**Background**
Restaurant staff walk many kilometres a shift with plates. We need an indoor delivery robot that takes food from the kitchen to the tables, brings used dishes back and greets guests with a face on a screen. We expect to sell 1,500 a year.

**Goals**
- Carry three separate orders of 10 kg each, and 10 kg of used dishes apart from the food.
- Give each order a space of at least 300 x 300 mm, 120 mm high, standing 500 to 1,050 mm above the floor and open to guests from behind and from both sides.
- Travel at 0.8 m/s and brake to a stop within 250 mm on dry, level tile.
- Climb 5 degree ramps, hold there without power, and cross 5 mm sills.
- Work 8 hours on a charge from a 24 V supply, at a mean of 40 W. Recharge within 4 hours.
- See legs all round and table tops ahead, and stop short of a downward step.

**Constraints**
- At most 560 mm long, 480 mm wide and 1,350 mm high, so that it passes between chairs and staff see over it.
- At most 50 kg empty.
- Floors are mopped and drinks are spilled; neither may reach the electrics.
- It must fit our existing charging dock, whose two contacts stand 91 mm above the floor, 60 mm apart.
- An emergency stop within reach of a person walking behind. It must stop the drives without software.
- The battery is changed on site, with the upper body left in place.
- No cable may show.
- Build cost at most 1,900 euros.

**Design reasoning**

### What the loads ask

The robot should weigh about 43 kg, and with 40 kg aboard it rolls at 83 kg. A stop in 200 mm from 0.8 m/s is 0.8²/(2 x 0.2) = 1.6 m/s², or 133 N at the floor. That leaves 50 mm for the delay before it. In 0.1 s the robot would roll 80 mm, so I allow 0.05 s from the stop order, or 40 mm: 10 ms each for the motion board's cycle and its message to the driver, and 30 ms for the driver to build up its torque. Holding 83 kg on 5 degrees takes 71 N. Starting there at 1 m/s² takes 154 N.

I size the column for three orders centred at the rear edges of their trays during that start. That bends the column's foot by 294 N x 0.43 m for the food, 10 N m for the trays and about 32 N m for the start on the slope: 170 N m.

### One column, open on three sides

Two side columns would carry the trays at both edges. They would fit: 390 mm of tray, two 20 mm tubes and their covers stay inside 480 mm. But they close the sides to guests and need two sets of covers. One slim column in front leaves three sides open, hides the cables and carries the screen. The price is a cantilever.

Three trays, 380 mm square inside their lips, stand with their undersides at 556, 750 and 944 mm. The brackets hang 58 mm at the column, which leaves at least 133 mm over the lower two trays. Over the top tray the head leans back 24 degrees, so a 120 mm high order must stand 36 mm behind the tray's front edge; 344 mm of depth remain. The used dishes go into a tub below, where their weight is low.

### Keeping grip when the load doubles

Two driven wheels on one line turn the robot on the spot, and four castors steady it. With all six fixed rigidly, the drive wheels would hang free while the front castors stand on a sill.

Wheels pressed down by their own springs keep one force, whatever is carried. If that were the 169 N that suits the empty robot, the laden stop would ask a friction of 133/169 = 0.79, beyond the 0.6 I expect of dry tile. Springs of 267 N would leave an empty 419 N robot only 152 N on four castors.

So each drive wheel shares a rocking arm with a front castor. The body stands on the arms' pivot and on the rear castors, and the payload presses the wheels down too: 169 N empty, 267 N laden. The laden stop then asks 133/267 = 0.5. The arm swings 7 degrees wheel up and 4 down; the foot of a 5 degree ramp asks 3.5. One 16 mm stainless pin carries both arms in plastic bushes and keeps the axles in line.

The arms and axle caps are milled from 6061-T6 bar. At 3,000 arms a year this needs no die.

### Wheels that are their own motors

The ramp start asks 154 N x 0.0825 m / 2 = 6.4 N m of each wheel. A small motor with a gearbox could give that, but it adds a gearbox, a coupling and wheel bearings to buy, fit and seal. A bought 165 mm hub servo gives 8 N m rated and 15 peak, up to 300 rpm; 0.8 m/s takes 93 rpm. Its bearings are inside. A spring-applied 4 N m brake in each hub holds 2 x 4/0.0825 = 97 N against the 71 N asked.

### A slot for the eyes

A lidar on top would look over legs, and one in the nose would see only forward. I split the robot instead. Four 20 mm steel posts carry the body above the base, and the lidar looks out through the 37 mm slot between them. The front posts each hide about 6 degrees and the rear ones 4. The trunk connector stands in line with a front post, where part of the view is lost already.

Two drop sensors look through the same slot at the floor 480 mm ahead of the castors. A stop from 1 m/s takes 312 mm, plus 100 mm for a 0.1 s delay, half of it for the sensors. One depth camera behind the base window looks up at table tops; another under the chin looks down.

### Steel where it is hidden, moulds where it shows

The base is a 4 mm and a 3 mm steel plate, 112 mm apart on six turned spacers and the two pivot blocks. The body's frame is sawn tube and laser-cut plate, welded to a 4 mm deck. A cast column would save welding but needs a large tool; the cost limit decides for stock tube. Two 40 x 20 x 2 mm uprights see 170 N m / 4,190 mm³ = 41 MPa, far below the 235 MPa of S235. Slots in the shell tabs and the head bracket take up the welding tolerance.

The shells are moulded ABS. Thermoformed shells have cheaper tools, but they cannot carry the bosses, cups and lapped seams that replace separate brackets. Walls are 3 mm on the base, tub and column back, 4 mm on the long body shell and 2.5 mm on the head. Bosses and recesses have draft. The light diffusers are polycarbonate.

The flat top cover, stripe and windows are cut from sheet, so they need no mould. Trays are 2.5 mm aluminium with four folded lips. Their three identical brackets are die-cast, because 4,500 a year share one tool and casting forms the ribs.

### Power, and a stop that needs no software

A 24 V, 15 Ah pack holds 360 Wh. It lies low between two end cradles and slides out through the rear service door, which also carries the dock contacts. At 6 A it charges in about 2.5 hours, plus a slower end. While the robot stands, its brakes are set and both depth cameras rest until just before it starts. Left on, they would bring the mean to 41 to 44 W; as it stands two thirds of the time, this saves (4.2 + 3) x 2/3 = 4.8 W.

The stop button on the back of the head has two contacts. One feeds the brake coils and the contactor, the other the driver's stop input. When they open, the springs apply the brakes, and the contactor cuts the drives after about 1 s. The computers stay on.

Motors, castors, battery, driver, lidar, cameras, computers and display are bought.

### One trunk between base and body

Twelve pins join base and body. The trunk passes a 32 mm grommet, crosses the slot beside a front post, enters the deck through a boot and climbs between the uprights. The motor leads have a loop for the arms' swing, and the door's leads hang in loops so that it can be drawn off.

Foam tape under the top cover, rubber collars round posts and lidar, and lapped seams are there to keep spills out. What still gets in leaves by a 12 mm drain.

### Building and opening it

The arms, pin and blocks go on the bottom plate, then wheels, castors and low electronics. The upper plate follows with posts, driver and power board, then the base shell and cover. The welded frame is bolted to the posts, and shells, head and trays go on. Lidar and skirt come from below; computer, battery and door come last, from behind.

For service the battery leaves through the door. The computer, driver, contactor, power board and motion board are held by thumb screws and follow it. A wheel drops out with its cap once the skirt is off.

### Check against the brief

- **Payload:** 3 x 10 kg and 10 kg of dishes: to be tested. The uprights see only 41 MPa, but the tray brackets and the welds are not worked out here and must be before release.
- **Order space and height:** met; surfaces at 559 to 947 mm. Tall dishes on the top tray must stand back from the head.
- **Access from three sides:** met.
- **Speed:** met.
- **Stop:** not shown yet on dry, level tile: 200 mm of braking, and 40 mm for an assumed delay of 0.05 s before it, make 240 of the 250 mm. That leaves little to spare; delay and distance are to be measured fully laden. On wet tile I estimate 290 mm.
- **Ramp:** holding met, 97 N against 71; climbing missed until the uphill start is settled. The laden start asks a friction near 154/267 = 0.58, so it needs a dry ramp; to be tested. Orders belong in the middle of the trays: three centred at the rear edges could tip the robot back in that start. Not everyone will heed that, so the uphill start must be gentler, at a rate to be worked out for that load; it costs a little time.
- **5 mm sill:** to be tested. From rest I estimate a friction of 0.53, so dry floors only. Wet sills and ramps stay open: the buyer has to say whether the robot must cross them, and if so the wheels need more load or tyres with more grip.
- **8 hours:** 9.2 to 10 estimated when driving a third of the time. At 39 W, 8 hours take 312 of the 360 Wh, which leaves 13% for an ageing pack; to be tested. Laden driving without pause gives about 6.
- **24 V:** met. **40 W mean:** unproven, as I estimate 36 to 39 W with the brakes set and both depth cameras at rest while the robot stands; to be measured.
- **Recharge:** met with the robot switched off: 15 Ah / 6 A = 2.5 hours, which leaves 1.5 for the slower end. Left on, it draws about 1.3 A of the 6, which makes 3.2 hours before that end; to be timed.
- **Sight:** missed for legs behind the posts and connector, where added distance sensors must look; their places, views and leads have to be worked out. Elsewhere legs are seen all round; table tops and steps are to be tested.
- **Size:** about 502 x 429 x 1,200 mm, met. **Mass:** 43 kg, met.
- **Water:** to be tested, above all at the vents and the door's gap, which have no seal.
- **Dock:** contacts placed as asked, 91 mm up and 60 mm apart. They lie about 5 mm behind the skin; the buyer has to say whether the dock reaches them.
- **Emergency stop:** reach met, 1,124 mm up and 305 mm ahead of the rear end, and so is the cut without software. Its push can tip the empty robot until castors and pivot are moved forward.
- **Battery change:** met; the 104 x 76 mm pack passes the 200 x 111 mm door opening.
- **Hidden cables:** met; of the wiring, only the trunk's connector shows in the slot.
- **Cost:** not costed; parts, tools and assembly have to be priced against the 1,900 euros before release. Stock tube, sheet parts without moulds, milled arms and gearless wheels serve it.

The weak direction is forward. By estimate, 26 N on the back of the head lifts the empty robot's rear castors, so staff must wheel it by the tub or the lowest tray. That is the price of a short base and good grip, but a hand on the stop button can push as hard. The front castors and the arms' pivot must move forward, within the 58 mm of length still free; how far has to be worked out, and it costs some grip. Laden, the wheels must keep 133/0.6 = 222 N for the stop, and the uphill start must suit what they keep.

The model that follows has neither the moved castors and pivot nor the added sensors. These, the uphill start, the strength of tray brackets and welds, and the cost hold up its release.

design.py (build123d, millimetres) builds the pieces and their assembly, and ends with product, the parts list, where each made piece names the folder of its shop programs. Part 1 of 4:

FILE: design.py
"""Restaurant tray robot: a wheeled base, a column with three trays and a tub, and a screen head. The face looks to -x."""

import functools
import math
from bisect import bisect
from itertools import accumulate

from build123d import *


CLEAR = {3: 3.4, 4: 4.5, 5: 5.5, 6: 6.6, 8: 9, 10: 10.5}  # clearance holes by thread
PILOT = {2.9: 2.3, 3.5: 2.8}  # holes for thread-forming screws
WALL = 3  # moulded shells
SEAM = 0.4  # between two shells
LAP, LAP_LIP, LAP_PLAY = 5, 1.4, 0.3  # at a seam the lower shell's tongue rises behind the upper shell's lip
BOND = 0.1  # glue line
DRAFT, PIN_DRAFT = 1, 0.6  # bosses and recesses; cored holes
SHEET = 2  # folded steel brackets, bent at a radius of one thickness
FAR = 400  # reaches past any shell
SIDES = (-1, 1)  # left, right

# Skins are rows of (height, front x, rear x, half width, x of the widest line, fullness in front, fullness behind).
BASE_ROWS = [(10, -253, 251, 215, 60, 0.80, 0.78), (230, -250, 248, 212, 60, 0.80, 0.78)]
SKIRT_ROWS = [(10, -250, 248, 212, 60, 0.80, 0.78), (160, -252, 250, 214, 60, 0.80, 0.78)]
SCOOP_ROWS = [(112, -262, 250, 224, 60, 0.79, 0.85), (133, -246.5, 250, 211, 60, 0.81, 0.85), (157, -228.5, 250, 198, 60, 0.84, 0.85),
              (168, -224.5, 250, 195, 60, 0.85, 0.85), (185, -223.5, 250, 194, 60, 0.85, 0.85), (240, -222.5, 250, 193, 60, 0.85, 0.85)]
BODY_ROWS = [(240, -248.6, 246, 215, 60, 0.79, 0.79), (290, -247.2, 241, 213, 60, 0.79, 0.79), (321, -246.3, 234, 210, 60, 0.79, 0.80),
             (356, -245.3, 220, 200, 20, 0.77, 0.84), (388, -244.4, 150, 175, -62, 0.75, 0.66), (425, -243.4, 0, 146, -135, 0.70, 0.40),
             (458, -242.4, -75, 124, -175, 0.66, 0.38), (490, -241.5, -116, 110, -192, 0.63, 0.42), (520, -240.7, -146, 102, -199, 0.62, 0.48),
             (556, -239.7, -159, 93, -202, 0.62, 0.54), (640, -237.3, -162, 82, -205, 0.65, 0.56), (750, -234, -163, 78, -207, 0.67, 0.56),
             (850, -230, -162, 83, -204, 0.68, 0.56), (910, -226, -159, 91, -198, 0.68, 0.56), (960, -220, -154, 100, -188, 0.68, 0.56),
             (990, -214, -148, 107, -180, 0.68, 0.56)]
BASIN_ROWS = [(260, -120, 203, 183, 30, 0.88, 0.83), (480, -132, 215, 195, 30, 0.88, 0.83)]
# The head's rows lie in its own frame: z up the screen from its centre, x into the head.
HEAD_ROWS = [(-175, -1, 60, 92, 16, 0.55, 0.66), (-140, -3, 59, 100, 16, 0.62, 0.66), (-110, -5, 58, 109, 16, 0.78, 0.64), (-79, -6, 56, 121, 16, 0.92, 0.62),
             (-30, -9, 54, 134, 16, 0.92, 0.62), (20, -11, 53, 137, 16, 0.92, 0.62), (55, -12, 52, 131, 16, 0.92, 0.62), (80, -12, 50, 121, 16, 0.90, 0.62),
             (100, -9, 44, 99, 16, 0.82, 0.64), (112, -1, 34, 71, 16, 0.76, 0.68), (118, 11, 21, 38, 16, 0.72, 0.72)]
PARTING_LEAN, PARTING_BLEND = 1.2, 0.03  # body and head fall away from their widest line

# Base shells
SKIRT_Z, SKIRT_EDGE = 20, 5
BASE_TOP, BASE_EDGE = 222, 6
BASE_SEAM = [(-103, 46), (-43, 118)]  # low in front, high behind
BASE_SEAM_R = 40
NOSE_LIP, NOSE_LIP_X = 2.4, -80  # the lip is thicker in front, where the skirt stands further in
SCOOP_X, SCOOP_Z, SCOOP_R = -170, 118, 50
BAND_X, BAND_Z, BAND_R, BAND_STEP = -150, 107, 66, 0.8
HATCH = (372, 230, 70)  # opening under the top cover
HATCH_X = -9
TAPE, TAPE_INSET, TAPE_GROOVE = (6, 1.5), 4, (6.6, 1)  # foam under the cover's edge, outside every hole in the shell's top
COLLAR_T, COLLAR_W, COLLAR_GRIP = 2, 4, 0.5  # rubber rims round the posts and the lidar
VENT, VENT_X, VENT_Z, VENT_PITCH, VENTS = (60, 2.5), 175, 202, 6, 3  # on both rear corners
COVER_T, COVER_INSET, COVER_SCOOP_INSET = 3, 7, 3
COVER_SCREWS = [(x, s * y) for x, y in ((-197, 92), (-18, 192), (24, 192), (212, 92)) for s in (1, -1)]
COVER_HOLE = 4  # M3, with play for the moulding
PLUG_XY, PLUG_HOLE, PLUG_KNOB = (72, -163), 20, (12, 7)
WINDOW = (84, 26, 2)
WINDOW_PLANE = Plane((-237.5, 0, 145), x_dir=(0, 1, 0), z_dir=(-0.8, 0, 0.6))
WINDOW_SINK, WINDOW_LEDGE = 1.8, 3
LAMP = (162, 13)  # corner light, along its chord
LAMP_XY, LAMP_Z, LAMP_TURN, LAMP_END_X = (-176, 155), 69, 39, -107
LAMP_WALL, LAMP_FLANGE, LAMP_PLAY = 2, 4, 0.2
LAMP_BOSS_PITCH, LAMP_BOARD_Z = 48, 8  # the board stands outside the front castor's sweep
POD_X, POD_D, POD_Z, POD_HOLE = -229, 28, 12, 10.2  # cliff sensor under the front edge
REAR_CLIFFS = [(228, s * 80) for s in SIDES]  # they lead the rear castors onto the dock
SKIRT_CUPS = [(x, s * y) for x, y in ((-222, 27), (-100, 150), (222, 60)) for s in (1, -1)]
SKIRT_CUP_D, SKIRT_HOLE = 16, 5  # M4, with play for the moulding
WHEEL_WELL = (152, 54, 8)
FRONT_WELL, WELL_SWING, REAR_WELL, DRAIN_D = 117, 7, 112, 12  # a front castor moves aft as its arm lets it down

# Chassis
FLOOR_Z, FLOOR_T = 70, 4
FLOOR_TOP = FLOOR_Z + FLOOR_T
FLOOR_OUTLINE = [(-232, 58), (-165, 58), (-132, 77), (-132, 184), (-111, 184), (-111, 165), (-90, 165), (-90, 141), (-39, 141), (-39, 76), (-12, 76), (-12, 62),
                 (12, 62), (12, 76), (39, 76), (39, 141), (90, 141), (90, 186), (170, 186), (205, 160), (224, 130),
                 (235, 96)]  # notched for the front castors, a key to the posts, the wheels, their caps and their leads
UPPER_Z, UPPER_T = 186, 3
UPPER_TOP = UPPER_Z + UPPER_T
UPPER_OUTLINE = [(-207, 100), (-125, 186), (-50, 199), (130, 197), (170, 186), (205, 160), (224, 130), (232.5, 100)]
PLATE_CORNER = 8
SPACER_D, SPACER_M, SPACER_THREAD = 16, 6, 15
SPACERS = [(x, s * y) for x, y in ((-122, 163), (137, 177), (210, 128)) for s in (1, -1)]  # beside the posts and the rear castors
GROMMET_XY, GROMMET_HOLE, GROMMET_BORE = (5, 55), 40, 32  # the trunk lead's plugs, 20 wide at most, pass through it
POST_D, POST_M, POST_THREAD = 20, 8, 18
POSTS = [(x, s * 175) for x in (-102, 117) for s in (1, -1)]
END_CHAMFER = 0.5
TRUNK_XY, TRUNK_HOLE, TRUNK_PASS = (-112, 144), 20.2, 27  # GX20-12 connector, in the lidar's shadow of a post
TRUNK_THREAD, TRUNK_FRONT, TRUNK_BACK, TRUNK_TOP, TRUNK_RING = 20, 13, 13.5, 46, (23.5, 6, 16.6)  # from the cover's underside
TRUNK_GASKET, TRUNK_GASKET_FITTED = (25, 1), 0.8  # under the socket's nut
BOOT_HOLE, BOOT_BORE, BOOT_H = 25, 12, 9  # M25 cone grommet: shuts the deck over the plug

# Drive and suspension
# Each arm rocks between its drive wheel and its front castor, so the wheels take their share of whatever is carried. The body stands
# on the pivot and on the rear castors, with the trays' load between them. A spring in each castor carries it, the wheels' share through the arms.
WHEEL_D, WHEEL_W, WHEEL_Y = 165, 45, 168  # 6.5 inch hub servo
AXLE_Z = WHEEL_D / 2
AXLE_D, AXLE_FLATS, AXLE_BORE = 16, 14, 7
HUB_D, HUB_ROOM, STATOR = 136, (112, 23), (110, 20)
HUB_BEARING = (17, 35, 10)  # 6003
HUB_BRAKE = (80, 9)  # under the outer cover
ARM_Y, ARM_W, ARM_H = 100, 34, 22
ARM_REACH, ARM_LEAD, CAP_HALF, ARM_CORNER = 82, 90, 25, 6  # pivot to axle, pivot to castor, axle to the cap's end
ARM_LUG, ARM_FILLET = 30, 8
ARM_NOSE, ARM_NECK, NECK_SLOPE, ARM_TAIL = (28, 12), 17, 60, (18, 10)  # the castor's seat; across the neck; ahead of and behind the rear stop
ARM_SWING = (-7, 4)  # wheel up, wheel down; the foot of a 5 degree ramp asks 3.5
CLAMP_GAP, CLAMP_PLAY, CAP_H = 1, 0.1, 22
CLAMP_SCREWS, CLAMP_THREAD = (30, 18), 14  # close beside the axle, tightened crosswise to 9 N m; the gap stays open
PIVOT_X, PIVOT_Z = -ARM_REACH, 98
ARM_BOTTOM = AXLE_Z + CLAMP_GAP / 2 - PIVOT_Z  # of its beam, from the pivot
ARM_TOP = ARM_BOTTOM + ARM_H
BUSH = (16, 18, 12, 24, 1)  # bore, outside, length, flange, flange thickness
BUSH_PRESS = 0.04  # the bush is sold so much over size, outside and inside; its H7 seat closes it
PIN_D, PIN_PLAY, PIN_END_PLAY = 16, 0.04, 0.4  # one pin carries both arms, which keeps the axles in line
ARM_FLOAT, SLEEVE = 0.3, (20, 1.5)
SLEEVE_L = 2 * (ARM_Y - ARM_W / 2 - BUSH[4])
BLOCK, BLOCK_BORE = (28, 22, UPPER_Z - FLOOR_TOP), 19  # it stands between the two plates
BLOCK_Y = ARM_Y + ARM_W / 2 + BUSH[4] + ARM_FLOAT
PIN_L = 2 * (BLOCK_Y + BLOCK_BORE - PIN_END_PLAY)
PAD_D, PAD_H, PAD_LEVERS = 12, 5.5, (-40, 132)
STRUT_LEVER = -38
SPRING_D, SPRING_WIRE, SPRING_COILS, SPRING_FREE = 28, 2.5, 8, 91  # 3 N/mm, 30 N as fitted: it keeps the front castors down
SEAT_D, SEAT_DEPTH = 29, 3
SEAT_Z = PIVOT_Z + ARM_TOP - SEAT_DEPTH
DAMPER_D, DAMPER_L, DAMPER_FLANGE, DAMPER_STUD = 15, 45, (30, 3), (10, 14)
DAMPER_ROD, DAMPER_ROD_L, DAMPER_BALL = 5, 54, 8
SPRING_L = UPPER_Z - DAMPER_FLANGE[1] - SEAT_Z
CASTOR_D, CASTOR_W, CASTOR_TREAD, CASTOR_TRAIL, CASTOR_COLLAR, CASTOR_PIN, CASTOR_STEM = 60, 44, 14, 20, 5, 8, (10, 25)
CASTOR_SPRING, CASTOR_RACE, CASTOR_STROKE = (15, 20), (12, 21), 5  # diameter and length; 40 N/mm from 80 N, so a full load takes 1.5 of the stroke
CASTORS = [(x, s * y) for x, y in ((PIVOT_X - ARM_LEAD, ARM_Y), (172, 112)) for s in SIDES]  # on the arms, on the bottom plate

# Supply and electronics in the base
# Behind the contact carrier, which is the service door, lie the pack and all fuses. With the pack out, the computer, the servo driver,
# the contactor and both boards come off their thumb screws and out through that door. The lidar comes out downward, with the skirt off.
BATTERY, BATTERY_X, BATTERY_SOCKET, BATTERY_SOCKET_Z, BATTERY_GRIP_Z = (190, 104, 76), 80, (6, 80, 14), 55, 36
CRADLE_W, CRADLE_LIP, CRADLE_FOOT, CRADLE_SCREWS = 80, 26, 26, (17, 50)  # an angle at each end of the pack
BATTERY_PAD, PAD_FITTED = (70, 20, 10), 7
STRAP_X, STRAP_W, STRAP_SPAN, STRAP_PLAY = 31, 28, 146, 0.5
STRAP_SCREWS = (14, 132)
DRIVER, DRIVER_XY, DRIVER_HOLES = (97, 124, 31), (124, -118), (0, 140)  # it hangs under the upper plate, and so does the computer
CONTACTOR, CONTACTOR_XY, CONTACTOR_HOLES = (34, 34, 42), (105, 112), (0, 56)
FUSE, FUSE_XY, FUSE_HOLES, FUSE_TERMINAL_Z = (24, 50, 22), (160, 69), (0, 64), 15
COMPUTER, COMPUTER_XY, COMPUTER_HOLES = (100, 100, 26), (112, 116), (0, 116)
COMPUTER_PORTS, COMPUTER_PORT_PITCH, COMPUTER_PORT_Z = 5, 18, 16  # at each end
EAR_T, EAR = 2, 6  # mounting flanges of the bought units
PCB_T, PCB_HOLE, PCB_LIFT = 1.6, 3.2, 8
POWER_BOARD, POWER_XY = (120, 90), (130, 14)  # face down, over the pack
MOTION_BOARD, MOTION_XY = (90, 70), (111, -100)  # face up, beside the pack
PCB_MARGIN = 4.5
STRIP_BOARD = (72, 14)
POWER_PLUGS = {"pack": (51, -20), "door": (51, 12), "computer": (-51, 26), "trunk": (-51, 7), "contactor": (-51, -14), "brakes": (-55, -28), "motion": (29, 38)}
MOTION_PLUGS = {"driver": (-40, -10), "sonar": (38, -14), "beacon": (38, 8), "computer": (-20, -30), "power": (14, -28),
                "strips": (-22, 28), "trunk": (-2, 28), "cliff": (18, 28)}
LIDAR_X, LIDAR_D, LIDAR_H, LIDAR_HOLES = -150, 76, 41, 40
PERCH_H, PERCH_L, PERCH_W, PERCH_FOOT = 29, 52, 62, 20  # its feet bear under the upper plate
PERCH_SCREWS, PERCH_BORE, LIDAR_PASS, PERCH_PLAY = (90, 40), 20, 84, 4
CAMERA, CAMERA_EARS, CAMERA_TILT = (60, 18, 14), 84, 53  # depth camera; its ears stand at an angle to its view
CAMERA_OFFSET = (5, 11.5)  # of its middle from the ears' seat
BASE_CAMERA_X, BASE_CAMERA_LIFT = -220, 50
CARRIER, CARRIER_X, CARRIER_Z, CARRIER_R, CARRIER_PLAY = (199, 110, WALL), 236, 128.5, 6, 0.5
CARRIER_FACE = CARRIER_X + CARRIER[2]
ANGLE_Y, ANGLE_W, ANGLE_T, ANGLE_FOOT = 90, 12, 3, 32
ANGLE_H = UPPER_TOP - FLOOR_TOP  # its top backs onto the upper plate's edge
ANGLE_FOOT_HOLES, ANGLE_LEG_HOLES = (14, 25), (15, 95)
CONTACT, CONTACT_Y, CONTACT_SCREWS, CONTACT_ROW = (32, 26, 6), 30, 22, 8  # the holes lie in a row above the face that the dock meets
CONTACT_Z, CONTACT_PASS, BEACON_Z = 91, 8, 116
SONAR_Y, SONAR_Z, SONAR_D, BEACON_D = 71, 128, 14, 8
CONTROLS_Z, SWITCH_Y, INLET_Y, PORT_Y = 158, -40, 0, 40  # above the dock, sunk behind the skin
SWITCH_HOLE, SWITCH_TIP = 20, 10
INLET_THREAD, INLET_HOLE, INLET_FRONT, INLET_BACK = 16, 16.2, 11.5, 12  # GX16-3, for a cable charger
PORT_D = 14  # USB to the navigation computer

# Frame of the body
DECK_Z, DECK_T, DECK_INSET = 264, 4, 7
DECK_WINDOWS = [((14, 97), (122, 104)), ((14, -97), (122, 104)), ((155, 0), (76, 164))]
DECK_TOP = DECK_Z + DECK_T
UPRIGHT, UPRIGHT_X, UPRIGHT_Y, UPRIGHT_TOP = (40, 20), -196, 24, 936
UPRIGHT_REAR = UPRIGHT_X + UPRIGHT[0] / 2
RAIL, TUBE_WALL, TUBE_R = 20, 2, 3
CROSS_X, CROSS_L = (-80, 95), 370
GUSSET = [(-211, 0), (-104, 0), (-104, 15), (-138, 15), (-182, 100), (-211, 100)]
GUSSET_T = 3
MOUNT, MOUNT_T, TOP_MOUNT_RISE = (56, 56), 8, 36
MOUNT_REAR = UPRIGHT_REAR + MOUNT_T
TAB, TAB_X, TAB_Y, TAB_Z = (31, 16), -203, 58, (615, 810, 915)
COVER_PILLAR, SHELL_PILLAR = BASE_TOP - WALL - UPPER_TOP, 55
SHELL_LUGS = [(x, s * y) for x, y in ((20, 199), (219, 60)) for s in (1, -1)]
LUG_W, LUG_T = 11, 3
DROP_XY, DROP_DIP, DROP_SPLAY = (-156, 108), 30, 15  # two sensors look out through the lidar's slot at the floor, 480 ahead of the castors and outside the wheels
DROP_D, DROP_L, DROP_SLOT, DROP_SLOT_AHEAD = 12, 20, (32, 10), 37
DROP_W, DROP_T, DROP_FOOT, DROP_LEG, DROP_HOLE_AT = 22, 3, 20, 29, 18
SETTING = 3  # slots that take up the welded frame's tolerance

# Body shells
BODY_Z, NECK_Z = 262, 960
BODY_WALL = 4  # the melt runs 780 from the gate to the back of the band
LUG_TOP = DECK_TOP + SHELL_PILLAR + LUG_T
COAMING_Z = LUG_TOP - LAP  # top of the white band round the tub
FLANK_LAP = 3.5  # of the tongue, along x
WAIST_GAP, WAIST_LAP_X = 1.5, -194  # between tub and column back, with the tub's tongue behind it
HAIRLINE_Z, HAIRLINE = 396, (0.6, 0.4)  # fine seam across the white shell
FLANK = [(-30, COAMING_Z), (-70, 324), (-104, 337), (-127, 356), (-152, 388), (-177, 427), (-192, 460), (-200, 495), (-204, 556), (-207, 656),
         (-208.5, 750), (-205.5, 852), (-200, 910), (-190, 960), (-180, 1000)]  # where white meets black
RIM_Z, RIM_X, RIM_R, RIM_LEAN, RIM_EDGE = 350, -143, 105, 3, 3
BASIN_Z, BASIN_R = DECK_TOP + RAIL + WALL, 22
TUB_SCREWS = [(x, s * 94) for x in (-58, 170) for s in (1, -1)]
TUB_HOLE, TUB_WASHER = 6.6, (12, 1.5)  # the lap sets the tub; the screws only hold it there, on sealing washers
STRIPE_W, STRIPE_T, STRIPE_SINK, STRIPE_PLAY = 64, 2, 2.5, 0.3
RING_X, RING_Z, RING_D, RING_BORE, RING_WALL = -237.3, 640, 56, 27, 1.5
STRIPE_LEAN = 1.62
STRIPE_PLANE = Plane((RING_X, 0, RING_Z), x_dir=(0, -1, 0), z_dir=(-1, 0, 0)).rotated((0, STRIPE_LEAN, 0))
RING_DEEP, RING_EAR_T, RING_SCREWS = 13, 2, 76
BOW_Z, BOW_W, BOW_H, BOW_T, BOW_KNOT, BOW_KNOT_X, BOW_PEGS, PEG_D = 910, 124, 46, 2, 22, -230, 70, 3
BOSS_D, CUP_D, CUP_FLOOR = 7, 8, 2.5  # screw bosses and the cups that take the heads

# Trays
TRAY, TRAY_T, TRAY_X, TRAY_Z = 380, 2.5, 43, (556, 750, 944)
TRAY_CORNER, LIP_H, LIP_SIDE, LIP_END, LIP_CORNER = 64, 14, 226, 248, 3
TRAY_STUDS = [(x, s * 45) for x in (-60, 85) for s in (1, -1)]
BRACKET_W, BRACKET_H, BRACKET_WALL, BRACKET_BACK = 62, 58, 3, 5
BRACKET_TOP = [(-135, BRACKET_W / 2), (-85, 60), (112, 60)]
BRACKET_RIM, BRACKET_DRAFT, BRACKET_BACK_DRAFT, BRACKET_FILLET = 7, 1.5, 0.7, 1
BRACKET_RIB = [(MOUNT_REAR + BRACKET_BACK, -BRACKET_H), (-110, -32), (-50, -20)]
BRACKET_SCREWS = [(s * 16, z) for z in (-18, -46) for s in (1, -1)]
SLOT_PLAY = 1.5  # round a bracket, where it leaves the column

# Head
HEAD_LEAN = 24
HEAD = Location((-156, 0, 1097), (0, HEAD_LEAN, 0))
HEAD_WALL, HEAD_PARTING = 2.5, 16
HEAD_LAP, HEAD_LIP, HEAD_TONGUE = 2.5, 1.2, (1.35, 2.35)  # in from the skin
SCREEN = (217, 136)  # 10.1 inch, 1280 x 800
FRAME, FRAME_X, FRAME_R = (232, 156), -2, 5
DISPLAY, DISPLAY_X, DISPLAY_FEET = (226, 148, 7), 2.5, 3
DISPLAY_THREAD, GASKET_T, GASKET_SETBACK, GASKET_CORNERS = 5, 3, 0.5, (4, 1.5)  # the foam takes up 2 +- 0.4 between glass and bezel
DISPLAY_SCREWS = [(s * 66, z) for z in (-30, 50) for s in (1, -1)]
HOOD = [(14, -84), (-4, -84), (-17, -112), (14, -135.5)]  # over the chin camera
HOOD_W = (74, 120)  # at its ridge and its root
THROAT, THROAT_W = [(-30, -104), (5, -104), (5, -128), (-6, -143), (-30, -143)], 72
CHIN_WINDOW = (66, 17, 1.5)
CHIN_PLANE = Plane((-7, 0, -119.6), x_dir=(0, 1, 0), z_dir=(-19, 0, -25))
CHIN_CAMERA = (12, -105)
MIC_Y, MIC_Z, MIC_HOLE, LENS_Z, LENS_D = (-55.5, -18.5, 18.5, 55.5), 88, 1.5, 98, 5
MIC_BAR, MIC_BAR_X, MIC_BAR_Z, MIC_SCREWS = (124, 18), 2, 92, 74
HEAD_SCREWS = [(s * y, z) for y, z in ((123, 10), (72, -108), (78, 88)) for s in (1, -1)]
BACK_SCREWS = [(s * y, z) for y, z in ((88, -30), (40, 50)) for s in (1, -1)]
SPINE_X = DISPLAY_X + DISPLAY[2] + DISPLAY_FEET  # the head bracket's front
SPINE, SPINE_T, SPINE_TOP, SPINE_LEG_W, SPINE_FOOT_Z = (200, 104), 4, 60, 56, 946
SPINE_SCREWS = [(s * 16, z) for z in (955, 970) for s in (1, -1)]
SPINE_WINDOW = (66, 40)
HEAD_BOARD, HEAD_BOARD_Z, HEAD_BOARD_HOLES, CLINCH_POST = (100, 70), 5, (90, 60), (4.2, 8)
SPEAKER_D, SPEAKER_H, SPEAKER_OPEN, SPEAKER_X, SPEAKER_Y, SPEAKER_Z = 40, 5.5, 35, 40, 52, -70
GRILLE_SLOT, GRILLE_PITCH, GRILLE_SLOTS = (24, 2), 5, 5
STOP_RIB, STOP_RIB_X, STOP_RIB_PITCH = (80, 1.3), 39, 32
STOP_X, STOP_Z, STOP_PAD, STOP_HOLE, STOP_TRAVEL = 54, 66, 32, 16.2, 4

LOW, HIGH = (Align.CENTER, Align.CENTER, Align.MIN), (Align.CENTER, Align.CENTER, Align.MAX)
UP, DOWN, AHEAD, ASTERN = (0, 0, 1), (0, 0, -1), (-1, 0, 0), (1, 0, 0)


# ---------------------------------------------------------------- Skins and cutters

def between(rows, z):
    """The row at height z, on curves that pass through the given rows and never overshoot them."""
    z = min(max(z, rows[0][0]), rows[-1][0])
    rates = [[(v - u) / (b[0] - a[0]) for u, v in zip(a, b)] for a, b in zip(rows, rows[1:])]
    slopes = [rates[0], *([2 * p * q / (p + q) if p * q > 0 else 0 for p, q in zip(a, b)] for a, b in zip(rates, rates[1:])), rates[-1]]
    k = min(bisect([r[0] for r in rows], z), len(rows) - 1) - 1
    h = rows[k + 1][0] - rows[k][0]
    t = (z - rows[k][0]) / h
    return [(1 + 2 * t) * (1 - t) ** 2 * a + t * (1 - t) ** 2 * h * p + t * t * (3 - 2 * t) * b + t * t * (t - 1) * h * q
            for a, b, p, q in zip(rows[k], rows[k + 1], slopes[k], slopes[k + 1])]


def section(rows, z, inset=0, lean=0):
    """The outline at height z, inset square to the skin: a front and a rear half that meet at the widest line."""
    near = [(between(rows, z + inset * math.sin(a)), inset * math.cos(a)) for a in (math.radians(d) for d in range(-80, 81, 4))]
    most, least = (max, min) if inset >= 0 else (min, max)
    front, rear, half = most(r[1] + d for r, d in near), least(r[2] - d for r, d in near), least(r[3] - d for r, d in near)
    mid, *fullness = between(rows, z)[4:]
    edges = []
    for tip, full in zip((front, rear), fullness):
        reach = 3 * full * (tip - mid)
        side, nose = Vector(mid, half, z), Vector(tip, 0, z)
        leave, arrive = Vector(reach, -abs(reach) * math.tan(math.radians(lean))), Vector(0, -3 * full * half)
        knots = [(0, side, Vector(reach, 0))]
        if lean:  # the flank takes up its lean just past the widest line
            t = PARTING_BLEND
            knots.append((t, side + (nose - side) * t * t * (3 - 2 * t) + leave * t * (1 - t) ** 2 + arrive * t * t * (t - 1),
                          (nose - side) * 6 * t * (1 - t) + leave * (1 - t) * (1 - 3 * t) + arrive * t * (3 * t - 2)))
        knots += [(1, nose, arrive), *((2 - t, Vector(p.X, -p.Y, z), Vector(-v.X, v.Y)) for t, p, v in knots[::-1])]
        steps, points, tangents = map(list, zip(*knots))
        edges.append(Edge.make_spline(points, tangents, parameters=steps, scale=False))
    return Wire(edges)


def skin(rows, inset=0, count=2, lean=0, bottom=None, top=None):
    """A solid lofted through count sections at even steps along the skin."""
    z0, z1 = rows[0][0] if bottom is None else bottom, rows[-1][0] if top is None else top
    fine = [between(rows, z0 + (z1 - z0) * k / 400) for k in range(401)]
    run = [0, *accumulate(math.hypot(b[0] - a[0], b[1] - a[1], (b[2] - a[2]) / 2, b[3] - a[3]) for a, b in zip(fine, fine[1:]))]
    heights = []
    for s in (run[-1] * k / (count - 1) for k in range(count)):
        i = min(bisect(run, s), 400) - 1
        heights.append(fine[i][0] + (fine[i + 1][0] - fine[i][0]) * (s - run[i]) / (run[i + 1] - run[i]))
    return Solid.make_loft([section(rows, z, inset, lean) for z in heights])


def rounded(solid, end, radius):
    """The solid with the edge of its lowest (0) or highest (-1) face rounded."""
    return solid.fillet(radius, solid.faces().sort_by(Axis.Z)[end].edges())


def across(points, radius=0, round_at=(), grow=0, width=2 * FAR):
    """A side view (x, z), with the corners round_at rounded, drawn across y."""
    with BuildPart() as prism:
        with BuildSketch(Plane.XZ) as view:
            with BuildLine():
                Polyline(*points, close=True)
            make_face()
            if round_at:
                fillet([view.vertices().sort_by_distance(points[k])[0] for k in round_at], radius)
            if grow:
                offset(amount=grow, kind=Kind.INTERSECTION)
        extrude(amount=width / 2, both=True)
    return prism.part


def taper(point, way, d, length, draft=DRAFT):
    """A boss or pin of diameter d at point, which widens by its draft along way."""
    plane = Plane(point, z_dir=way)
    return Solid.make_cone(d / 2, d / 2 + length * math.tan(math.radians(draft)), length, plane) if draft else Solid.make_cylinder(d / 2, length, plane)


def pilot(point, way, screw, depth=30):
    """The cored hole for a thread-forming screw."""
    return taper(point, way, PILOT[screw] + 0.1, depth, -PIN_DRAFT)


def slab(plane, size, radius, z0, z1, draft=0):
    """A rectangle with round corners (round ends, if radius is None) on the plane, from z0 to z1, which widens by its draft toward z1."""
    with BuildPart() as part:
        with BuildSketch(plane.offset(z0)):
            SlotOverall(*size) if radius is None else RectangleRounded(*size, radius)
        extrude(amount=z1 - z0, taper=-draft)
    return part.part


def grown(size, by):
    return size[0] + 2 * by, size[1] + 2 * by


def layer(z0, z1):
    return Solid.make_box(2 * FAR, 2 * FAR, z1 - z0, Plane((-FAR, -FAR, z0)))


def holes(points, d):
    """Holes in the sketch that is being drawn."""
    with Locations(*points):
        Circle(d / 2, mode=Mode.SUBTRACT)


def slots(points, d, turn=0):
    """Holes in the sketch that is being drawn, lengthened for setting."""
    with Locations(*points):
        SlotCenterToCenter(SETTING, d, rotation=turn, mode=Mode.SUBTRACT)


def grid(centre, pitch):
    """The corners of a rectangle of holes; two holes if one pitch is 0."""
    return sorted({(centre[0] + i * pitch[0] / 2, centre[1] + j * pitch[1] / 2) for i in SIDES for j in SIDES})


def folded(line, thickness):
    """The section of a sheet whose middle follows line, bent at an inside radius of one thickness."""
    with BuildSketch() as strip:
        with BuildLine():
            FilletPolyline(*line, radius=1.5 * thickness)
        trace(line_width=thickness)
    return strip.sketch


def both_sides(half):
    return [(x, -y) for x, y in half] + half[::-1]


# ---------------------------------------------------------------- Base shells

def lamp_plane(side):
    """On the chord of a corner light, z outward."""
    turn = math.radians(LAMP_TURN)
    return Plane((LAMP_XY[0], side * LAMP_XY[1], LAMP_Z), x_dir=(math.cos(turn), side * math.sin(turn), 0), z_dir=(-math.sin(turn), side * math.cos(turn), 0))


def under_seam(lift):
    (x0, z0), (x1, z1) = BASE_SEAM
    return across([(-FAR, z0 + lift), (x0, z0 + lift), (x1, z1 + lift), (FAR, z1 + lift), (FAR, -FAR), (-FAR, -FAR)], BASE_SEAM_R, (1, 2))


def base_lap(play):
    """The rebate in the base shell's lower edge; less the play, the room for the skirt's tongue."""
    behind = Solid.make_box(FAR, 2 * FAR, FAR, Plane((NOSE_LIP_X + play, -FAR, 0)))
    return under_seam(LAP + SEAM - play) & (skin(BASE_ROWS, NOSE_LIP + play) + (skin(BASE_ROWS, LAP_LIP + play) & behind))


def front_bay(x, z, radius, grow=0):
    """All that lies ahead of x and above z."""
    return across([(-FAR, z), (x - 1, z), (x + 4, FAR), (-FAR, FAR)], radius, (1,), grow)


@functools.cache
def base_body(inset):
    with BuildPart() as body:
        add(rounded(skin(BASE_ROWS, inset, top=BASE_TOP - inset), -1, BASE_EDGE - inset))
        add(front_bay(SCOOP_X, SCOOP_Z, SCOOP_R, inset) - skin(SCOOP_ROWS, inset, 24), mode=Mode.SUBTRACT)
    return body.part


def lamp_slot(side):
    """Its rear end runs out along y, for the mould's slide."""
    rear = Plane((LAMP_END_X - LAMP[1], side * (LAMP_XY[1] + 30), LAMP_Z), x_dir=ASTERN, z_dir=(0, side, 0))
    return slab(lamp_plane(side), LAMP, None, -25, FAR) + slab(rear, (2 * LAMP[1], LAMP[1]), None, 0, 40)


def window_pocket():
    return slab(WINDOW_PLANE, grown(WINDOW, LAMP_PLAY), None, -WINDOW_SINK, FAR) + slab(WINDOW_PLANE, grown(WINDOW, -WINDOW_LEDGE), None, -2 * WALL, 0)


CARRIER_PLANE = Plane.YZ.shift_origin((0, 0, CARRIER_Z))


def carrier_notch(grow=0):
    """The service opening, which the skirt and the base shell share."""
    return slab(CARRIER_PLANE, grown(CARRIER, CARRIER_PLAY + grow), CARRIER_R + CARRIER_PLAY, CARRIER_X - 2, FAR)


def plan(rows, z, inset):
    return Face(section(rows, z, inset)).moved(Location((0, 0, -z)))


def cover_plan(inset=0):
    """The top cover's outline, which follows the scoop in front."""
    with BuildSketch() as outline:
        add(plan(BASE_ROWS, BASE_TOP, COVER_INSET + inset))
        with Locations((SCOOP_X + 2 * COVER_SCOOP_INSET + inset, 0)):
            Rectangle(FAR, 2 * FAR, align=(Align.MAX, Align.CENTER), mode=Mode.SUBTRACT)
        add(plan(SCOOP_ROWS, BASE_TOP, COVER_SCOOP_INSET + inset) & Face.make_rect(FAR, 2 * FAR, Plane((SCOOP_X + 4 * COVER_SCOOP_INSET + inset - FAR / 2, 0, 0))))
    return outline.sketch


def cover_band(width, height):
    """A band that runs round under the cover's edge, standing on z = 0."""
    with BuildPart() as band:
        with BuildSketch():
            add(cover_plan(TAPE_INSET - width / 2))
            add(cover_plan(TAPE_INSET + width / 2), mode=Mode.SUBTRACT)
        extrude(amount=height, dir=UP)
    return band.part


TAPE_SEAT = Location((0, 0, BASE_TOP - TAPE_GROOVE[1]))


def make_base_shell():
    with BuildPart() as shell:
        add(base_body(0))
        add(front_bay(BAND_X, BAND_Z, BAND_R) - skin(BASE_ROWS, BAND_STEP), mode=Mode.SUBTRACT)  # band round the scoop
        add(under_seam(SEAM), mode=Mode.SUBTRACT)
        add(base_body(WALL), mode=Mode.SUBTRACT)
        add(base_lap(0), mode=Mode.SUBTRACT)
        with BuildSketch(Plane.XY.offset(BASE_TOP + 1)):
            with Locations((HATCH_X, 0)):
                RectangleRounded(*HATCH)
            with Locations(*POSTS, PLUG_XY):
                Circle(POST_D / 2 + 1)
            with Locations(TRUNK_XY):
                Circle(TRUNK_PASS / 2)
            with Locations(*COVER_SCREWS):
                Circle(COVER_HOLE / 2)
        extrude(amount=-WALL - 2, mode=Mode.SUBTRACT)
        add([lamp_slot(-1), lamp_slot(1), window_pocket()], mode=Mode.SUBTRACT)
        with BuildSketch(Plane.XZ):
            with Locations((VENT_X, VENT_Z)):
                with GridLocations(0, VENT_PITCH, 1, VENTS):
                    SlotOverall(*VENT)
        extrude(amount=FAR, both=True, mode=Mode.SUBTRACT)
        add([carrier_notch(), TAPE_SEAT * cover_band(*TAPE_GROOVE)], mode=Mode.SUBTRACT)
    return shell.part


@functools.cache
def skirt_body(inset):
    """The skirt's pan, with the pod and the six cups that carry it."""
    with BuildPart() as body:
        add(rounded(skin(SKIRT_ROWS, inset, bottom=SKIRT_Z + inset), 0, SKIRT_EDGE - inset))
        add(rounded(taper((POD_X, 0, POD_Z + inset), UP, POD_D - 2 * inset, 15, 2), 0, SKIRT_EDGE - inset))
        add([taper((x, y, FLOOR_Z - WALL + inset), DOWN, SKIRT_CUP_D - 2 * (WALL - inset), FLOOR_Z, 1.5) for x, y in SKIRT_CUPS], mode=Mode.SUBTRACT)
    return body.part


def skirt_side(lift=0):
    """The room that the skirt may take: under the seam, and round the cups that rise past it."""
    return under_seam(lift) + [taper((x, y, SKIRT_Z), UP, SKIRT_CUP_D + 2 * WALL, FLOOR_TOP - SKIRT_Z, 0) for x, y in SKIRT_CUPS]


def make_skirt():
    with BuildPart() as skirt:
        add(skirt_body(0))
        add(skirt_body(WALL), mode=Mode.SUBTRACT)
        add(skirt_side() + base_lap(LAP_PLAY), mode=Mode.INTERSECT)
        with BuildSketch():
            with GridLocations(0, 2 * WHEEL_Y, 1, 2):
                RectangleRounded(*WHEEL_WELL)
            with Locations(*[(x + WELL_SWING / 2, y) for x, y in CASTORS[:2]]):
                SlotCenterToCenter(WELL_SWING, FRONT_WELL)
            with Locations(*CASTORS[2:]):
                Circle(REAR_WELL / 2)
            with Locations((POD_X, 0), *REAR_CLIFFS):
                Circle(POD_HOLE / 2)
            with Locations(*SKIRT_CUPS):
                Circle(SKIRT_HOLE / 2)
            Circle(DRAIN_D / 2)
        extrude(amount=FLOOR_TOP, mode=Mode.SUBTRACT)
        add(carrier_notch(), mode=Mode.SUBTRACT)
    return skirt.part


def make_top_cover():
    with BuildPart() as cover:
        with BuildSketch():
            add(cover_plan())
            holes(POSTS, POST_D + 1)
            holes(COVER_SCREWS, COVER_HOLE)
            holes([(LIDAR_X, 0)], LIDAR_D + 2)
            holes([TRUNK_XY], TRUNK_HOLE)
            holes([PLUG_XY], PLUG_HOLE)
        extrude(amount=COVER_T)
    return cover.part


def make_cover_seal():
    """It sticks to shell and cover, so it also seals where the cover bows between its screws."""
    return cover_band(*TAPE)


def collar(d):
    """Stretched over what stands in the cover, and stuck down on it."""
    with BuildPart() as rim:
        with BuildSketch():
            Circle(d / 2 + COLLAR_W)
            holes([(0, 0)], d - COLLAR_GRIP)
        extrude(amount=COLLAR_T)
    return rim.part


def make_post_collar():
    return collar(POST_D)


def make_lidar_collar():
    return collar(LIDAR_D)


@functools.cache
def corner_wall(inset):
    """The base's wall as a corner light meets it, in the light's frame."""
    return lamp_plane(-1).to_local_coords(Solid.extrude(Face(section(BASE_ROWS, LAMP_Z, inset)), (0, 0, 60)).moved(Location((0, 0, -30))))


def make_corner_diffuser():
    back = WALL + 2 * BOND
    with BuildPart() as lens:
        add(slab(Plane.XY, grown(LAMP, -LAMP_PLAY / 2), None, -15, 30, -PIN_DRAFT) & corner_wall(-LAMP_PLAY))
        add(slab(Plane.XY, grown(LAMP, LAMP_FLANGE), None, -20, 50) & corner_wall(back))
        add(corner_wall(back + LAMP_WALL), mode=Mode.SUBTRACT)
        channel = slab(Plane.XY, grown(LAMP, -LAMP_PLAY - LAMP_WALL), None, -15, 30, -PIN_DRAFT) & corner_wall(LAMP_WALL - LAMP_PLAY)
        add(channel, mode=Mode.SUBTRACT)
        bosses = [(s * LAMP_BOSS_PITCH / 2, 0, LAMP_BOARD_Z) for s in SIDES]
        add([taper(p, UP, BOSS_D - 1.5, 30) & corner_wall(LAMP_WALL / 2) for p in bosses])
        add([pilot(p, UP, 2.9) & corner_wall(LAMP_WALL - 2 * LAMP_PLAY) for p in bosses], mode=Mode.SUBTRACT)
    return lens.part


def make_base_window():
    with BuildPart() as window:
        with BuildSketch():
            SlotOverall(*WINDOW[:2])
        extrude(amount=WINDOW[2])
    return window.part


# ---------------------------------------------------------------- Body shells

@functools.cache
def body_skin(inset):
    return skin(BODY_ROWS, inset, 44, PARTING_LEAN)


def white_side(shift=0, lapped=False):
    """All that lies ahead of and below the line where white meets black; if lapped, the line where the white shell's tongue ends."""
    line = [(x + shift + lapped * FLANK_LAP, z + shift + lapped * LAP) for x, z in FLANK]
    with BuildPart() as prism:
        with BuildSketch(Plane.XZ):
            with BuildLine():
                Spline(*line, tangents=((-1, 0), (0.3, 1)))
                Polyline(line[-1], (-FAR, line[-1][1]), (-FAR, 0), (FAR, 0), (FAR, line[0][1]), line[0])
            make_face()
        extrude(amount=FAR, both=True)
    return prism.part


def flank_lap(shift, inset):
    """The white side, and its tongue behind the lips of the tub and the column back."""
    return white_side(shift) + (white_side(shift, True) & body_skin(inset))


def stripe_recess(grow=0):
    middle = Plane(STRIPE_PLANE.from_local_coords((0, STRIPE_W / 2 - FAR, 0)), x_dir=STRIPE_PLANE.y_dir, z_dir=STRIPE_PLANE.z_dir)
    return slab(middle, grown((2 * FAR, STRIPE_W), STRIPE_PLAY + grow), None, -STRIPE_SINK - grow, 20)


def make_body_shell():
    tabs = [(TAB_X, s * TAB_Y, z) for z in TAB_Z for s in SIDES]
    ring = [(RING_X + RING_DEEP - RING_EAR_T, 0, RING_Z + s * RING_SCREWS / 2) for s in SIDES]
    with BuildPart() as lugs:  # they lie on the deck's pillars
        with BuildSketch(Plane.XY.offset(LUG_TOP + 1)):
            for x, y in SHELL_LUGS:
                with Locations(Location((x, y), 0 if abs(x) > abs(y) else math.copysign(90, y))):
                    with Locations((15, 0)):
                        SlotCenterToCenter(30, LUG_W)
        extrude(amount=-LUG_T - 1)
    with BuildPart() as room:
        add(body_skin(BODY_WALL))
        add([stripe_recess(WALL), lugs.part], mode=Mode.SUBTRACT)
        add([taper(p, AHEAD, BOSS_D, 40) for p in tabs] + [taper(p, AHEAD, BOSS_D - 1, 20) for p in ring], mode=Mode.SUBTRACT)
    with BuildPart() as shell:
        add(body_skin(0))
        add(room.part, mode=Mode.SUBTRACT)
        add(flank_lap(0, LAP_LIP + LAP_PLAY) + [taper((x + 1, y, z), AHEAD, BOSS_D + 2, 20, 0) for x, y, z in tabs], mode=Mode.INTERSECT)
        add(layer(BODY_Z, NECK_Z), mode=Mode.INTERSECT)
        add(layer(HAIRLINE_Z, HAIRLINE_Z + HAIRLINE[0]) - body_skin(HAIRLINE[1]), mode=Mode.SUBTRACT)
        add(stripe_recess(), mode=Mode.SUBTRACT)
        add([taper((RING_X - 10, 0, RING_Z), ASTERN, RING_D + 2 * STRIPE_PLAY, 20, 0),
             *(taper((BOW_KNOT_X - 5, s * BOW_PEGS / 2, BOW_Z), ASTERN, PEG_D + 2 * BOND, 25, 0) for s in SIDES),
             *(pilot(p, AHEAD, 3.5) & body_skin(WALL - 0.3) for p in tabs), *(pilot(p, AHEAD, 2.9, 6.5) for p in ring),
             *(taper((x, y, LUG_TOP + 1), DOWN, CLEAR[4], LUG_T + 2, 0) for x, y in SHELL_LUGS)], mode=Mode.SUBTRACT)
    return shell.part


def bracket_slot(z, grow=0):
    """Where the bracket under the tray at z leaves the column."""
    size = grown((BRACKET_W, BRACKET_H), SLOT_PLAY + grow)
    return slab(Plane.YZ.shift_origin((0, 0, z - BRACKET_H / 2)), size, 2, UPRIGHT_REAR - 4, UPRIGHT_REAR + 50, DRAFT)


@functools.cache
def tub_body(inset):
    """The lower body, scooped out behind the column, with the basin sunk into it."""
    rise = TRAY_Z[0] + 50 - RIM_Z
    above_rim = across([(FAR, RIM_Z), (RIM_X, RIM_Z), (RIM_X - rise * math.tan(math.radians(RIM_LEAN)), RIM_Z + rise), (FAR, RIM_Z + rise)], RIM_R, (1,), inset)
    basin = rounded(skin(BASIN_ROWS, -inset, bottom=BASIN_Z - inset), 0, BASIN_R + inset)
    with BuildPart() as body:
        add(body_skin(inset))
        add([above_rim, basin], mode=Mode.SUBTRACT)
    return body.part


def waist_lap(inset, grow=0, front=WAIST_LAP_X):
    """What lies inside the skin at the tub's top, behind front and on both sides of the lowest bracket."""
    with BuildPart() as lap:
        with BuildSketch(Plane.XY.offset(TRAY_Z[0] - LAP)):
            with Locations((front - grow, 0)):
                Rectangle(FAR, FAR, align=(Align.MIN, Align.CENTER))
                Rectangle(FAR, BRACKET_W + 2 * (LAP - grow), align=(Align.MIN, Align.CENTER), mode=Mode.SUBTRACT)
        extrude(amount=2 * LAP + grow, taper=DRAFT)
        add(body_skin(inset), mode=Mode.INTERSECT)
    return lap.part


def tub_side():
    """The room that the tub may take: behind the white shell, down to the deck inside it, and up behind the column back's lip."""
    return layer(DECK_TOP, TRAY_Z[0]) - (flank_lap(SEAM, LAP_LIP) - skin(BASIN_ROWS, -2 * WALL, bottom=DECK_Z)) + waist_lap(LAP_LIP + LAP_PLAY)


def make_tub():
    with BuildPart() as tub:
        add(tub_body(0))
        rim = [f for f in tub.faces().filter_by(lambda f: f.geom_type != GeomType.BSPLINE) if f.bounding_box().min.Z > RIM_Z - 1 and f.bounding_box().max.Z < TRAY_Z[0]]
        fillet([e for f in rim for e in f.edges() if e.geom_type == GeomType.BSPLINE], RIM_EDGE)
        add(tub_body(WALL), mode=Mode.SUBTRACT)
        add(tub_side(), mode=Mode.INTERSECT)
        add(bracket_slot(TRAY_Z[0] + 4) + bracket_slot(TRAY_Z[0]), mode=Mode.SUBTRACT)
        add([taper((x, y, BASIN_Z + 1), DOWN, TUB_HOLE, WALL + 2, 0) for x, y in TUB_SCREWS], mode=Mode.SUBTRACT)
    return tub.part


def cups(points, grow):
    """Screw cups that open along +x; at a grow of 0 the room for the head."""
    return [taper((x + CUP_FLOOR * (1 - grow), y, z), ASTERN, CUP_D + 4 * grow, 60) for x, y, z in points]


COLUMN_CUPS = [(TAB_X + SHEET, s * TAB_Y, z) for z in TAB_Z for s in SIDES]


def make_column_back():
    with BuildPart() as back:
        add(body_skin(0))
        add(body_skin(WALL) - cups(COLUMN_CUPS, 1), mode=Mode.SUBTRACT)
        add(layer(TRAY_Z[0] + WAIST_GAP, NECK_Z) - (flank_lap(SEAM, LAP_LIP) - [taper((x - 1, y, z), ASTERN, CUP_D + 6, 20, 0) for x, y, z in COLUMN_CUPS]), mode=Mode.INTERSECT)
        add(waist_lap(LAP_LIP, WAIST_GAP, -FAR), mode=Mode.SUBTRACT)
        add([bracket_slot(z) for z in TRAY_Z[1:]] + cups(COLUMN_CUPS, 0), mode=Mode.SUBTRACT)
        add([taper(p, ASTERN, 4, 5, 0) for p in COLUMN_CUPS], mode=Mode.SUBTRACT)
    return back.part


def make_stripe():
    length = (RING_Z - BODY_Z) / math.cos(math.radians(STRIPE_LEAN))
    with BuildPart() as stripe:
        with BuildSketch():
            Circle(STRIPE_W / 2)
            Rectangle(STRIPE_W, length, align=(Align.CENTER, Align.MAX))
            holes([(0, 0)], RING_D + 2 * STRIPE_PLAY)
        extrude(amount=STRIPE_T)
    return stripe.part


def make_ring_diffuser():
    """z = 0 is the lit face; the light board lies on its back."""
    outer, inner, deep = RING_D / 2, RING_BORE / 2, RING_DEEP
    fall = deep * math.tan(math.radians(DRAFT))
    with BuildPart() as ring:
        with BuildSketch(Plane.XZ):
            with BuildLine():
                Polyline((0, -STRIPE_T), (inner, -STRIPE_T), (inner, 0), (outer - fall, 0), (outer, -deep), (outer - RING_WALL, -deep),
                         (outer - fall - RING_WALL, -RING_WALL), (inner + RING_WALL, -RING_WALL), (inner + RING_WALL, -STRIPE_T - RING_WALL),
                         (0, -STRIPE_T - RING_WALL), close=True)
            make_face()
        revolve(axis=Axis.Z)
        with BuildSketch(Plane.XY.offset(-deep)):  # ears
            SlotCenterToCenter(RING_SCREWS, 10, rotation=90)
            holes([(0, 0)], RING_D - RING_WALL)
            holes(grid((0, 0), (0, RING_SCREWS)), PCB_HOLE)
        extrude(amount=RING_EAR_T)
    return ring.part


def make_ring_centre():
    with BuildPart() as disc:
        with BuildSketch():
            Circle(RING_BORE / 2 - LAMP_PLAY)
        extrude(amount=STRIPE_T)
    return disc.part


@functools.cache
def collar_skin(inset):
    return skin(BODY_ROWS, inset, 7, PARTING_LEAN, BOW_Z - BOW_H, BOW_Z + BOW_H)


def make_bow_tie():
    with BuildPart() as bow:
        with BuildSketch(Plane.YZ.offset(BOW_KNOT_X - 10).shift_origin((BOW_KNOT_X - 10, 0, BOW_Z))) as wings:
            Polygon(*both_sides([(-BOW_W / 2, BOW_H / 2), (0, 1), (BOW_W / 2, BOW_H / 2)]), align=None)
            fillet([v for v in wings.vertices() if abs(v.X) > 1], 1)
        extrude(amount=35)
        add(collar_skin(-BOW_T - BOND), mode=Mode.INTERSECT)
        knot = taper((BOW_KNOT_X, 0, BOW_Z), ASTERN, BOW_KNOT, 12, 3)
        add(knot.fillet(1.5, knot.faces().sort_by(Axis.X)[0].edges()))
        add(collar_skin(-BOND), mode=Mode.SUBTRACT)
        add([taper((BOW_KNOT_X + 12, s * BOW_PEGS / 2, BOW_Z), AHEAD, PEG_D - 0.2, 12, PIN_DRAFT) & collar_skin(-BOW_T / 2) for s in SIDES])
    return bow.part


# ---------------------------------------------------------------- Head shells

def above_neck(lift):
    return HEAD.inverse() * layer(NECK_Z + lift, NECK_Z + FAR)

def head_half(side, shift=0):
    """All ahead of (-1) or behind (1) the head's seam."""
    return Solid.make_box(FAR, FAR, FAR, Plane((HEAD_PARTING + side * (SEAM / 2 + shift) - (FAR if side < 0 else 0), -FAR / 2, -FAR / 2)))


@functools.cache
def head_skin(inset):
    return skin(HEAD_ROWS, inset, 30, PARTING_LEAN, top=HEAD_ROWS[-1][0] - inset)


def head_lap(inset, x0, x1):
    """The head's outline at its seam, inset, from x0 to x1."""
    side = head_skin(0).edges().filter_by(lambda e: abs((e @ 0).Z - (e @ 1).Z) > 1).sort_by(Axis.Y)[-1]
    steps = sorted((k / 48 for k in range(49)), key=lambda t: (side @ t).Z)
    points = [side @ t + Vector(ASTERN).cross(side % t) * math.copysign(inset, (side % t).Z) for t in steps]
    flank = [(p.Y, p.Z) for p in points]
    half = flank + [(flank[-1][0] * k / 4, HEAD_ROWS[-1][0] - inset) for k in (3, 2, 1)]
    with BuildPart() as lap:
        with BuildSketch(Plane.YZ.offset(x0)):
            with BuildLine():
                arch = Spline(*half, *[(-y, z) for y, z in half[::-1]])
                Line(arch @ 1, arch @ 0)
            make_face()
        extrude(amount=x1 - x0, dir=ASTERN)
    return lap.part


def hood(inset):
    (ridge, _), (root, _) = HOOD[2:]
    with BuildPart() as part:
        with BuildSketch():
            Polygon(*both_sides([(ridge - 1, HOOD_W[0] / 2 - 1.3 * inset), (root + 1, HOOD_W[1] / 2 - 1.3 * inset)]), align=None)
        extrude(amount=-FAR)
        add(across(HOOD, grow=-inset), mode=Mode.INTERSECT)
    return part.part


@functools.cache
def face_body(inset):
    """The head with the screen's frame sunk into it and the hood on its chin."""
    with BuildPart() as body:
        add(head_skin(inset))
        add(slab(Plane.YZ, grown(FRAME, inset - 1), FRAME_R + inset, 1 + 0.6 * inset, -20, DRAFT), mode=Mode.SUBTRACT)
        add(slab(Plane.YZ, grown(FRAME, -inset), FRAME_R - inset, FRAME_X + inset, HEAD_PARTING + 2, DRAFT))
        add(across(THROAT, grow=inset, width=THROAT_W + 2 * inset), mode=Mode.SUBTRACT)
        add(hood(inset))
    return body.part


def make_bezel():
    seam = HEAD_PARTING - SEAM / 2
    bosses = [((seam, y, z), BOSS_D, 3.5) for y, z in HEAD_SCREWS]
    bosses += [((CHIN_CAMERA[0] - EAR_T, s * CAMERA_EARS / 2, CHIN_CAMERA[1]), BOSS_D - 1, 2.9) for s in SIDES]
    bosses += [((MIC_BAR_X, s * MIC_SCREWS / 2, MIC_BAR_Z), BOSS_D - 1, 2.9) for s in SIDES]
    with BuildPart() as bezel:
        add(face_body(0))
        add(face_body(HEAD_WALL) + head_lap(HEAD_LIP, seam - HEAD_LAP, seam + 1) - [taper(p, AHEAD, d, 40) for p, d, _ in bosses], mode=Mode.SUBTRACT)
        add(head_half(-1) & above_neck(SEAM), mode=Mode.INTERSECT)
        add(slab(Plane.YZ, SCREEN, 1, FRAME_X - 1, FRAME_X + HEAD_WALL + 0.5), mode=Mode.SUBTRACT)
        with BuildSketch(Plane.YZ.offset(-20)):
            with Locations(*[(y, MIC_Z) for y in MIC_Y]):
                Circle(MIC_HOLE / 2)
            with Locations((0, LENS_Z)):
                Circle(LENS_D / 2)
            with Locations((0, CHIN_PLANE.origin.Z + 1)):
                RectangleRounded(CAMERA[0] - 4, 8, 2)
        extrude(amount=20, mode=Mode.SUBTRACT)
        add([pilot(p, AHEAD, screw) & head_skin(HEAD_WALL - 0.3) for p, _, screw in bosses], mode=Mode.SUBTRACT)
    return bezel.part


HEAD_CUPS = [(HEAD_PARTING - SEAM / 2, y, z) for y, z in HEAD_SCREWS] + [(SPINE_X + SPINE_T, y, z) for y, z in BACK_SCREWS]


@functools.cache
def skull_body(inset):
    """The head with the flat for the stop button."""
    return head_skin(inset) + taper((STOP_X - inset, 0, STOP_Z), AHEAD, STOP_PAD - 2 * inset, 12, 3)


def make_head_back():
    speakers = [(SPEAKER_X, s * SPEAKER_Y, SPEAKER_Z) for s in SIDES]
    seats = [taper(p, ASTERN, SPEAKER_D, 30) - taper(p, ASTERN, SPEAKER_OPEN + 1, 30, -DRAFT) for p in speakers]
    ribs = [slab(Plane.YZ.shift_origin((0, 0, STOP_Z + s * STOP_RIB_PITCH / 2)), STOP_RIB, None, STOP_RIB_X, STOP_X + 5, PIN_DRAFT) for s in SIDES]  # take a blow on the stop button
    seam = HEAD_PARTING + SEAM / 2
    tongue = head_lap(HEAD_TONGUE[0], seam - HEAD_LAP, seam) - head_lap(HEAD_TONGUE[1], seam - HEAD_LAP, seam)
    with BuildPart() as back:
        add(skull_body(0))
        add(skull_body(HEAD_WALL) - (cups(HEAD_CUPS, 1) + seats) - ribs, mode=Mode.SUBTRACT)
        add((head_half(1) + [taper((x - 1, y, z), ASTERN, CUP_D + 5, 10, 0) for x, y, z in HEAD_CUPS]) & above_neck(SEAM), mode=Mode.INTERSECT)
        add(tongue & above_neck(SEAM + 1))
        add(cups(HEAD_CUPS, 0), mode=Mode.SUBTRACT)
        add([taper(p, ASTERN, CLEAR[4], 5, 0) for p in HEAD_CUPS], mode=Mode.SUBTRACT)
        with BuildSketch(Plane.YZ.offset(SPEAKER_X)):
            with Locations(*[p[1:] for p in speakers]):
                with GridLocations(0, GRILLE_PITCH, 1, GRILLE_SLOTS):
                    SlotOverall(*GRILLE_SLOT)
            with Locations((0, STOP_Z)):
                Circle(STOP_HOLE / 2)
        extrude(amount=30, mode=Mode.SUBTRACT)
    return back.part


def make_display_gasket():
    with BuildPart() as gasket:
        with BuildSketch():
            RectangleRounded(*DISPLAY[:2], GASKET_CORNERS[0])
            RectangleRounded(*grown(SCREEN, GASKET_SETBACK), GASKET_CORNERS[1], mode=Mode.SUBTRACT)
        extrude(amount=GASKET_T)
    return gasket.part


def make_chin_window():
    with BuildPart() as window:
        with BuildSketch():
            RectangleRounded(*CHIN_WINDOW[:2], 3)
        extrude(amount=CHIN_WINDOW[2])
    return window.part


# ---------------------------------------------------------------- Trays

def make_tray():
    """380 x 380 between the bends of its four lips."""
    with BuildPart() as tray:
        with BuildSketch():
            RectangleRounded(TRAY, TRAY, TRAY_CORNER)
            holes([(x - TRAY_X, y) for x, y in TRAY_STUDS], 4)  # flush clinch studs M4
        extrude(amount=TRAY_T)
        for turn, length in ((0, LIP_END), (90, LIP_SIDE), (180, LIP_END), (270, LIP_SIDE)):
            with BuildPart(mode=Mode.PRIVATE) as lip:
                with BuildSketch(Plane.XZ):
                    add(folded([(TRAY / 2 - 1, TRAY_T / 2), (TRAY / 2 + 1.5 * TRAY_T, TRAY_T / 2), (TRAY / 2 + 1.5 * TRAY_T, LIP_H)], TRAY_T))
                extrude(amount=length / 2, both=True)
                fillet(lip.edges().filter_by(Axis.X).group_by(Axis.Z)[-1], LIP_CORNER)
            add(lip.part.rotate(Axis.Z, turn))
    return tray.part


def rib_zone(half_width, inward):
    """A wedge along x that hangs from the bracket's plate, with draft on its flanks; the ribs' wedge blends into the plate."""
    lean = BRACKET_H * math.tan(math.radians(BRACKET_DRAFT / 2)) * inward
    with BuildPart() as wedge:
        with BuildSketch(Plane.YZ) as view:
            Polygon((-half_width, -BRACKET_WALL), (lean - half_width, -BRACKET_H - 1), (half_width - lean, -BRACKET_H - 1), (half_width, -BRACKET_WALL), align=None)
            if inward > 0:
                with Locations((0, -BRACKET_WALL)):
                    Rectangle(2 * (half_width + BRACKET_FILLET + 0.2), 1, align=(Align.CENTER, Align.MIN))
            fillet([v for v in view.vertices() if abs(abs(v.X) - half_width) < 0.01], BRACKET_FILLET)
        extrude(amount=FAR, both=True)
    return wedge.part


def bracket_back(z):
    """The x of the inner face of a bracket's back."""
    return MOUNT_REAR + BRACKET_BACK + (z + BRACKET_WALL) * math.tan(math.radians(BRACKET_BACK_DRAFT))


def bracket_casting():
    """z = 0 carries the tray; the back bears on the frame."""
    half, low, end = BRACKET_W / 2, -BRACKET_WALL - BRACKET_H, BRACKET_TOP[-1][0]
    with BuildSketch() as top:
        Polygon(*both_sides([(MOUNT_REAR - 10, half), *BRACKET_TOP]), align=None)
        fillet([v for v in top.vertices() if v.X > MOUNT_REAR], 12)
    with BuildPart() as pocket:
        with BuildSketch(Plane.XY.offset(-BRACKET_WALL)):
            add(top.sketch)
            offset(amount=-BRACKET_WALL)
        extrude(amount=-BRACKET_RIM, taper=-2 * BRACKET_DRAFT)
        fillet(pocket.faces().sort_by(Axis.Z)[-1].edges(), BRACKET_FILLET)
    with BuildPart() as ribs:
        with BuildSketch(Plane.XZ):
            with BuildLine():
                ThreePointArc(*BRACKET_RIB)
                Polyline(BRACKET_RIB[-1], (end - 1, -BRACKET_RIM), (end - 1, -1), (MOUNT_REAR, -1), (MOUNT_REAR, -BRACKET_H), BRACKET_RIB[0])
            make_face()
        extrude(amount=BRACKET_W, both=True)
        add(rib_zone(half - 1.5, 1), mode=Mode.INTERSECT)
    channel = across([(bracket_back(0), 0), (bracket_back(low), low), (end - BRACKET_WALL, low), (end - BRACKET_WALL - 2, 0)])
    with BuildPart() as bracket:
        extrude(top.sketch, amount=-BRACKET_RIM, taper=BRACKET_DRAFT)
        add(pocket.part, mode=Mode.SUBTRACT)
        add(ribs.part)
        add(channel & rib_zone(half - BRACKET_WALL - 2.5, -1), mode=Mode.SUBTRACT)
        split(bisect_by=Plane.YZ.offset(MOUNT_REAR))
    return bracket.part
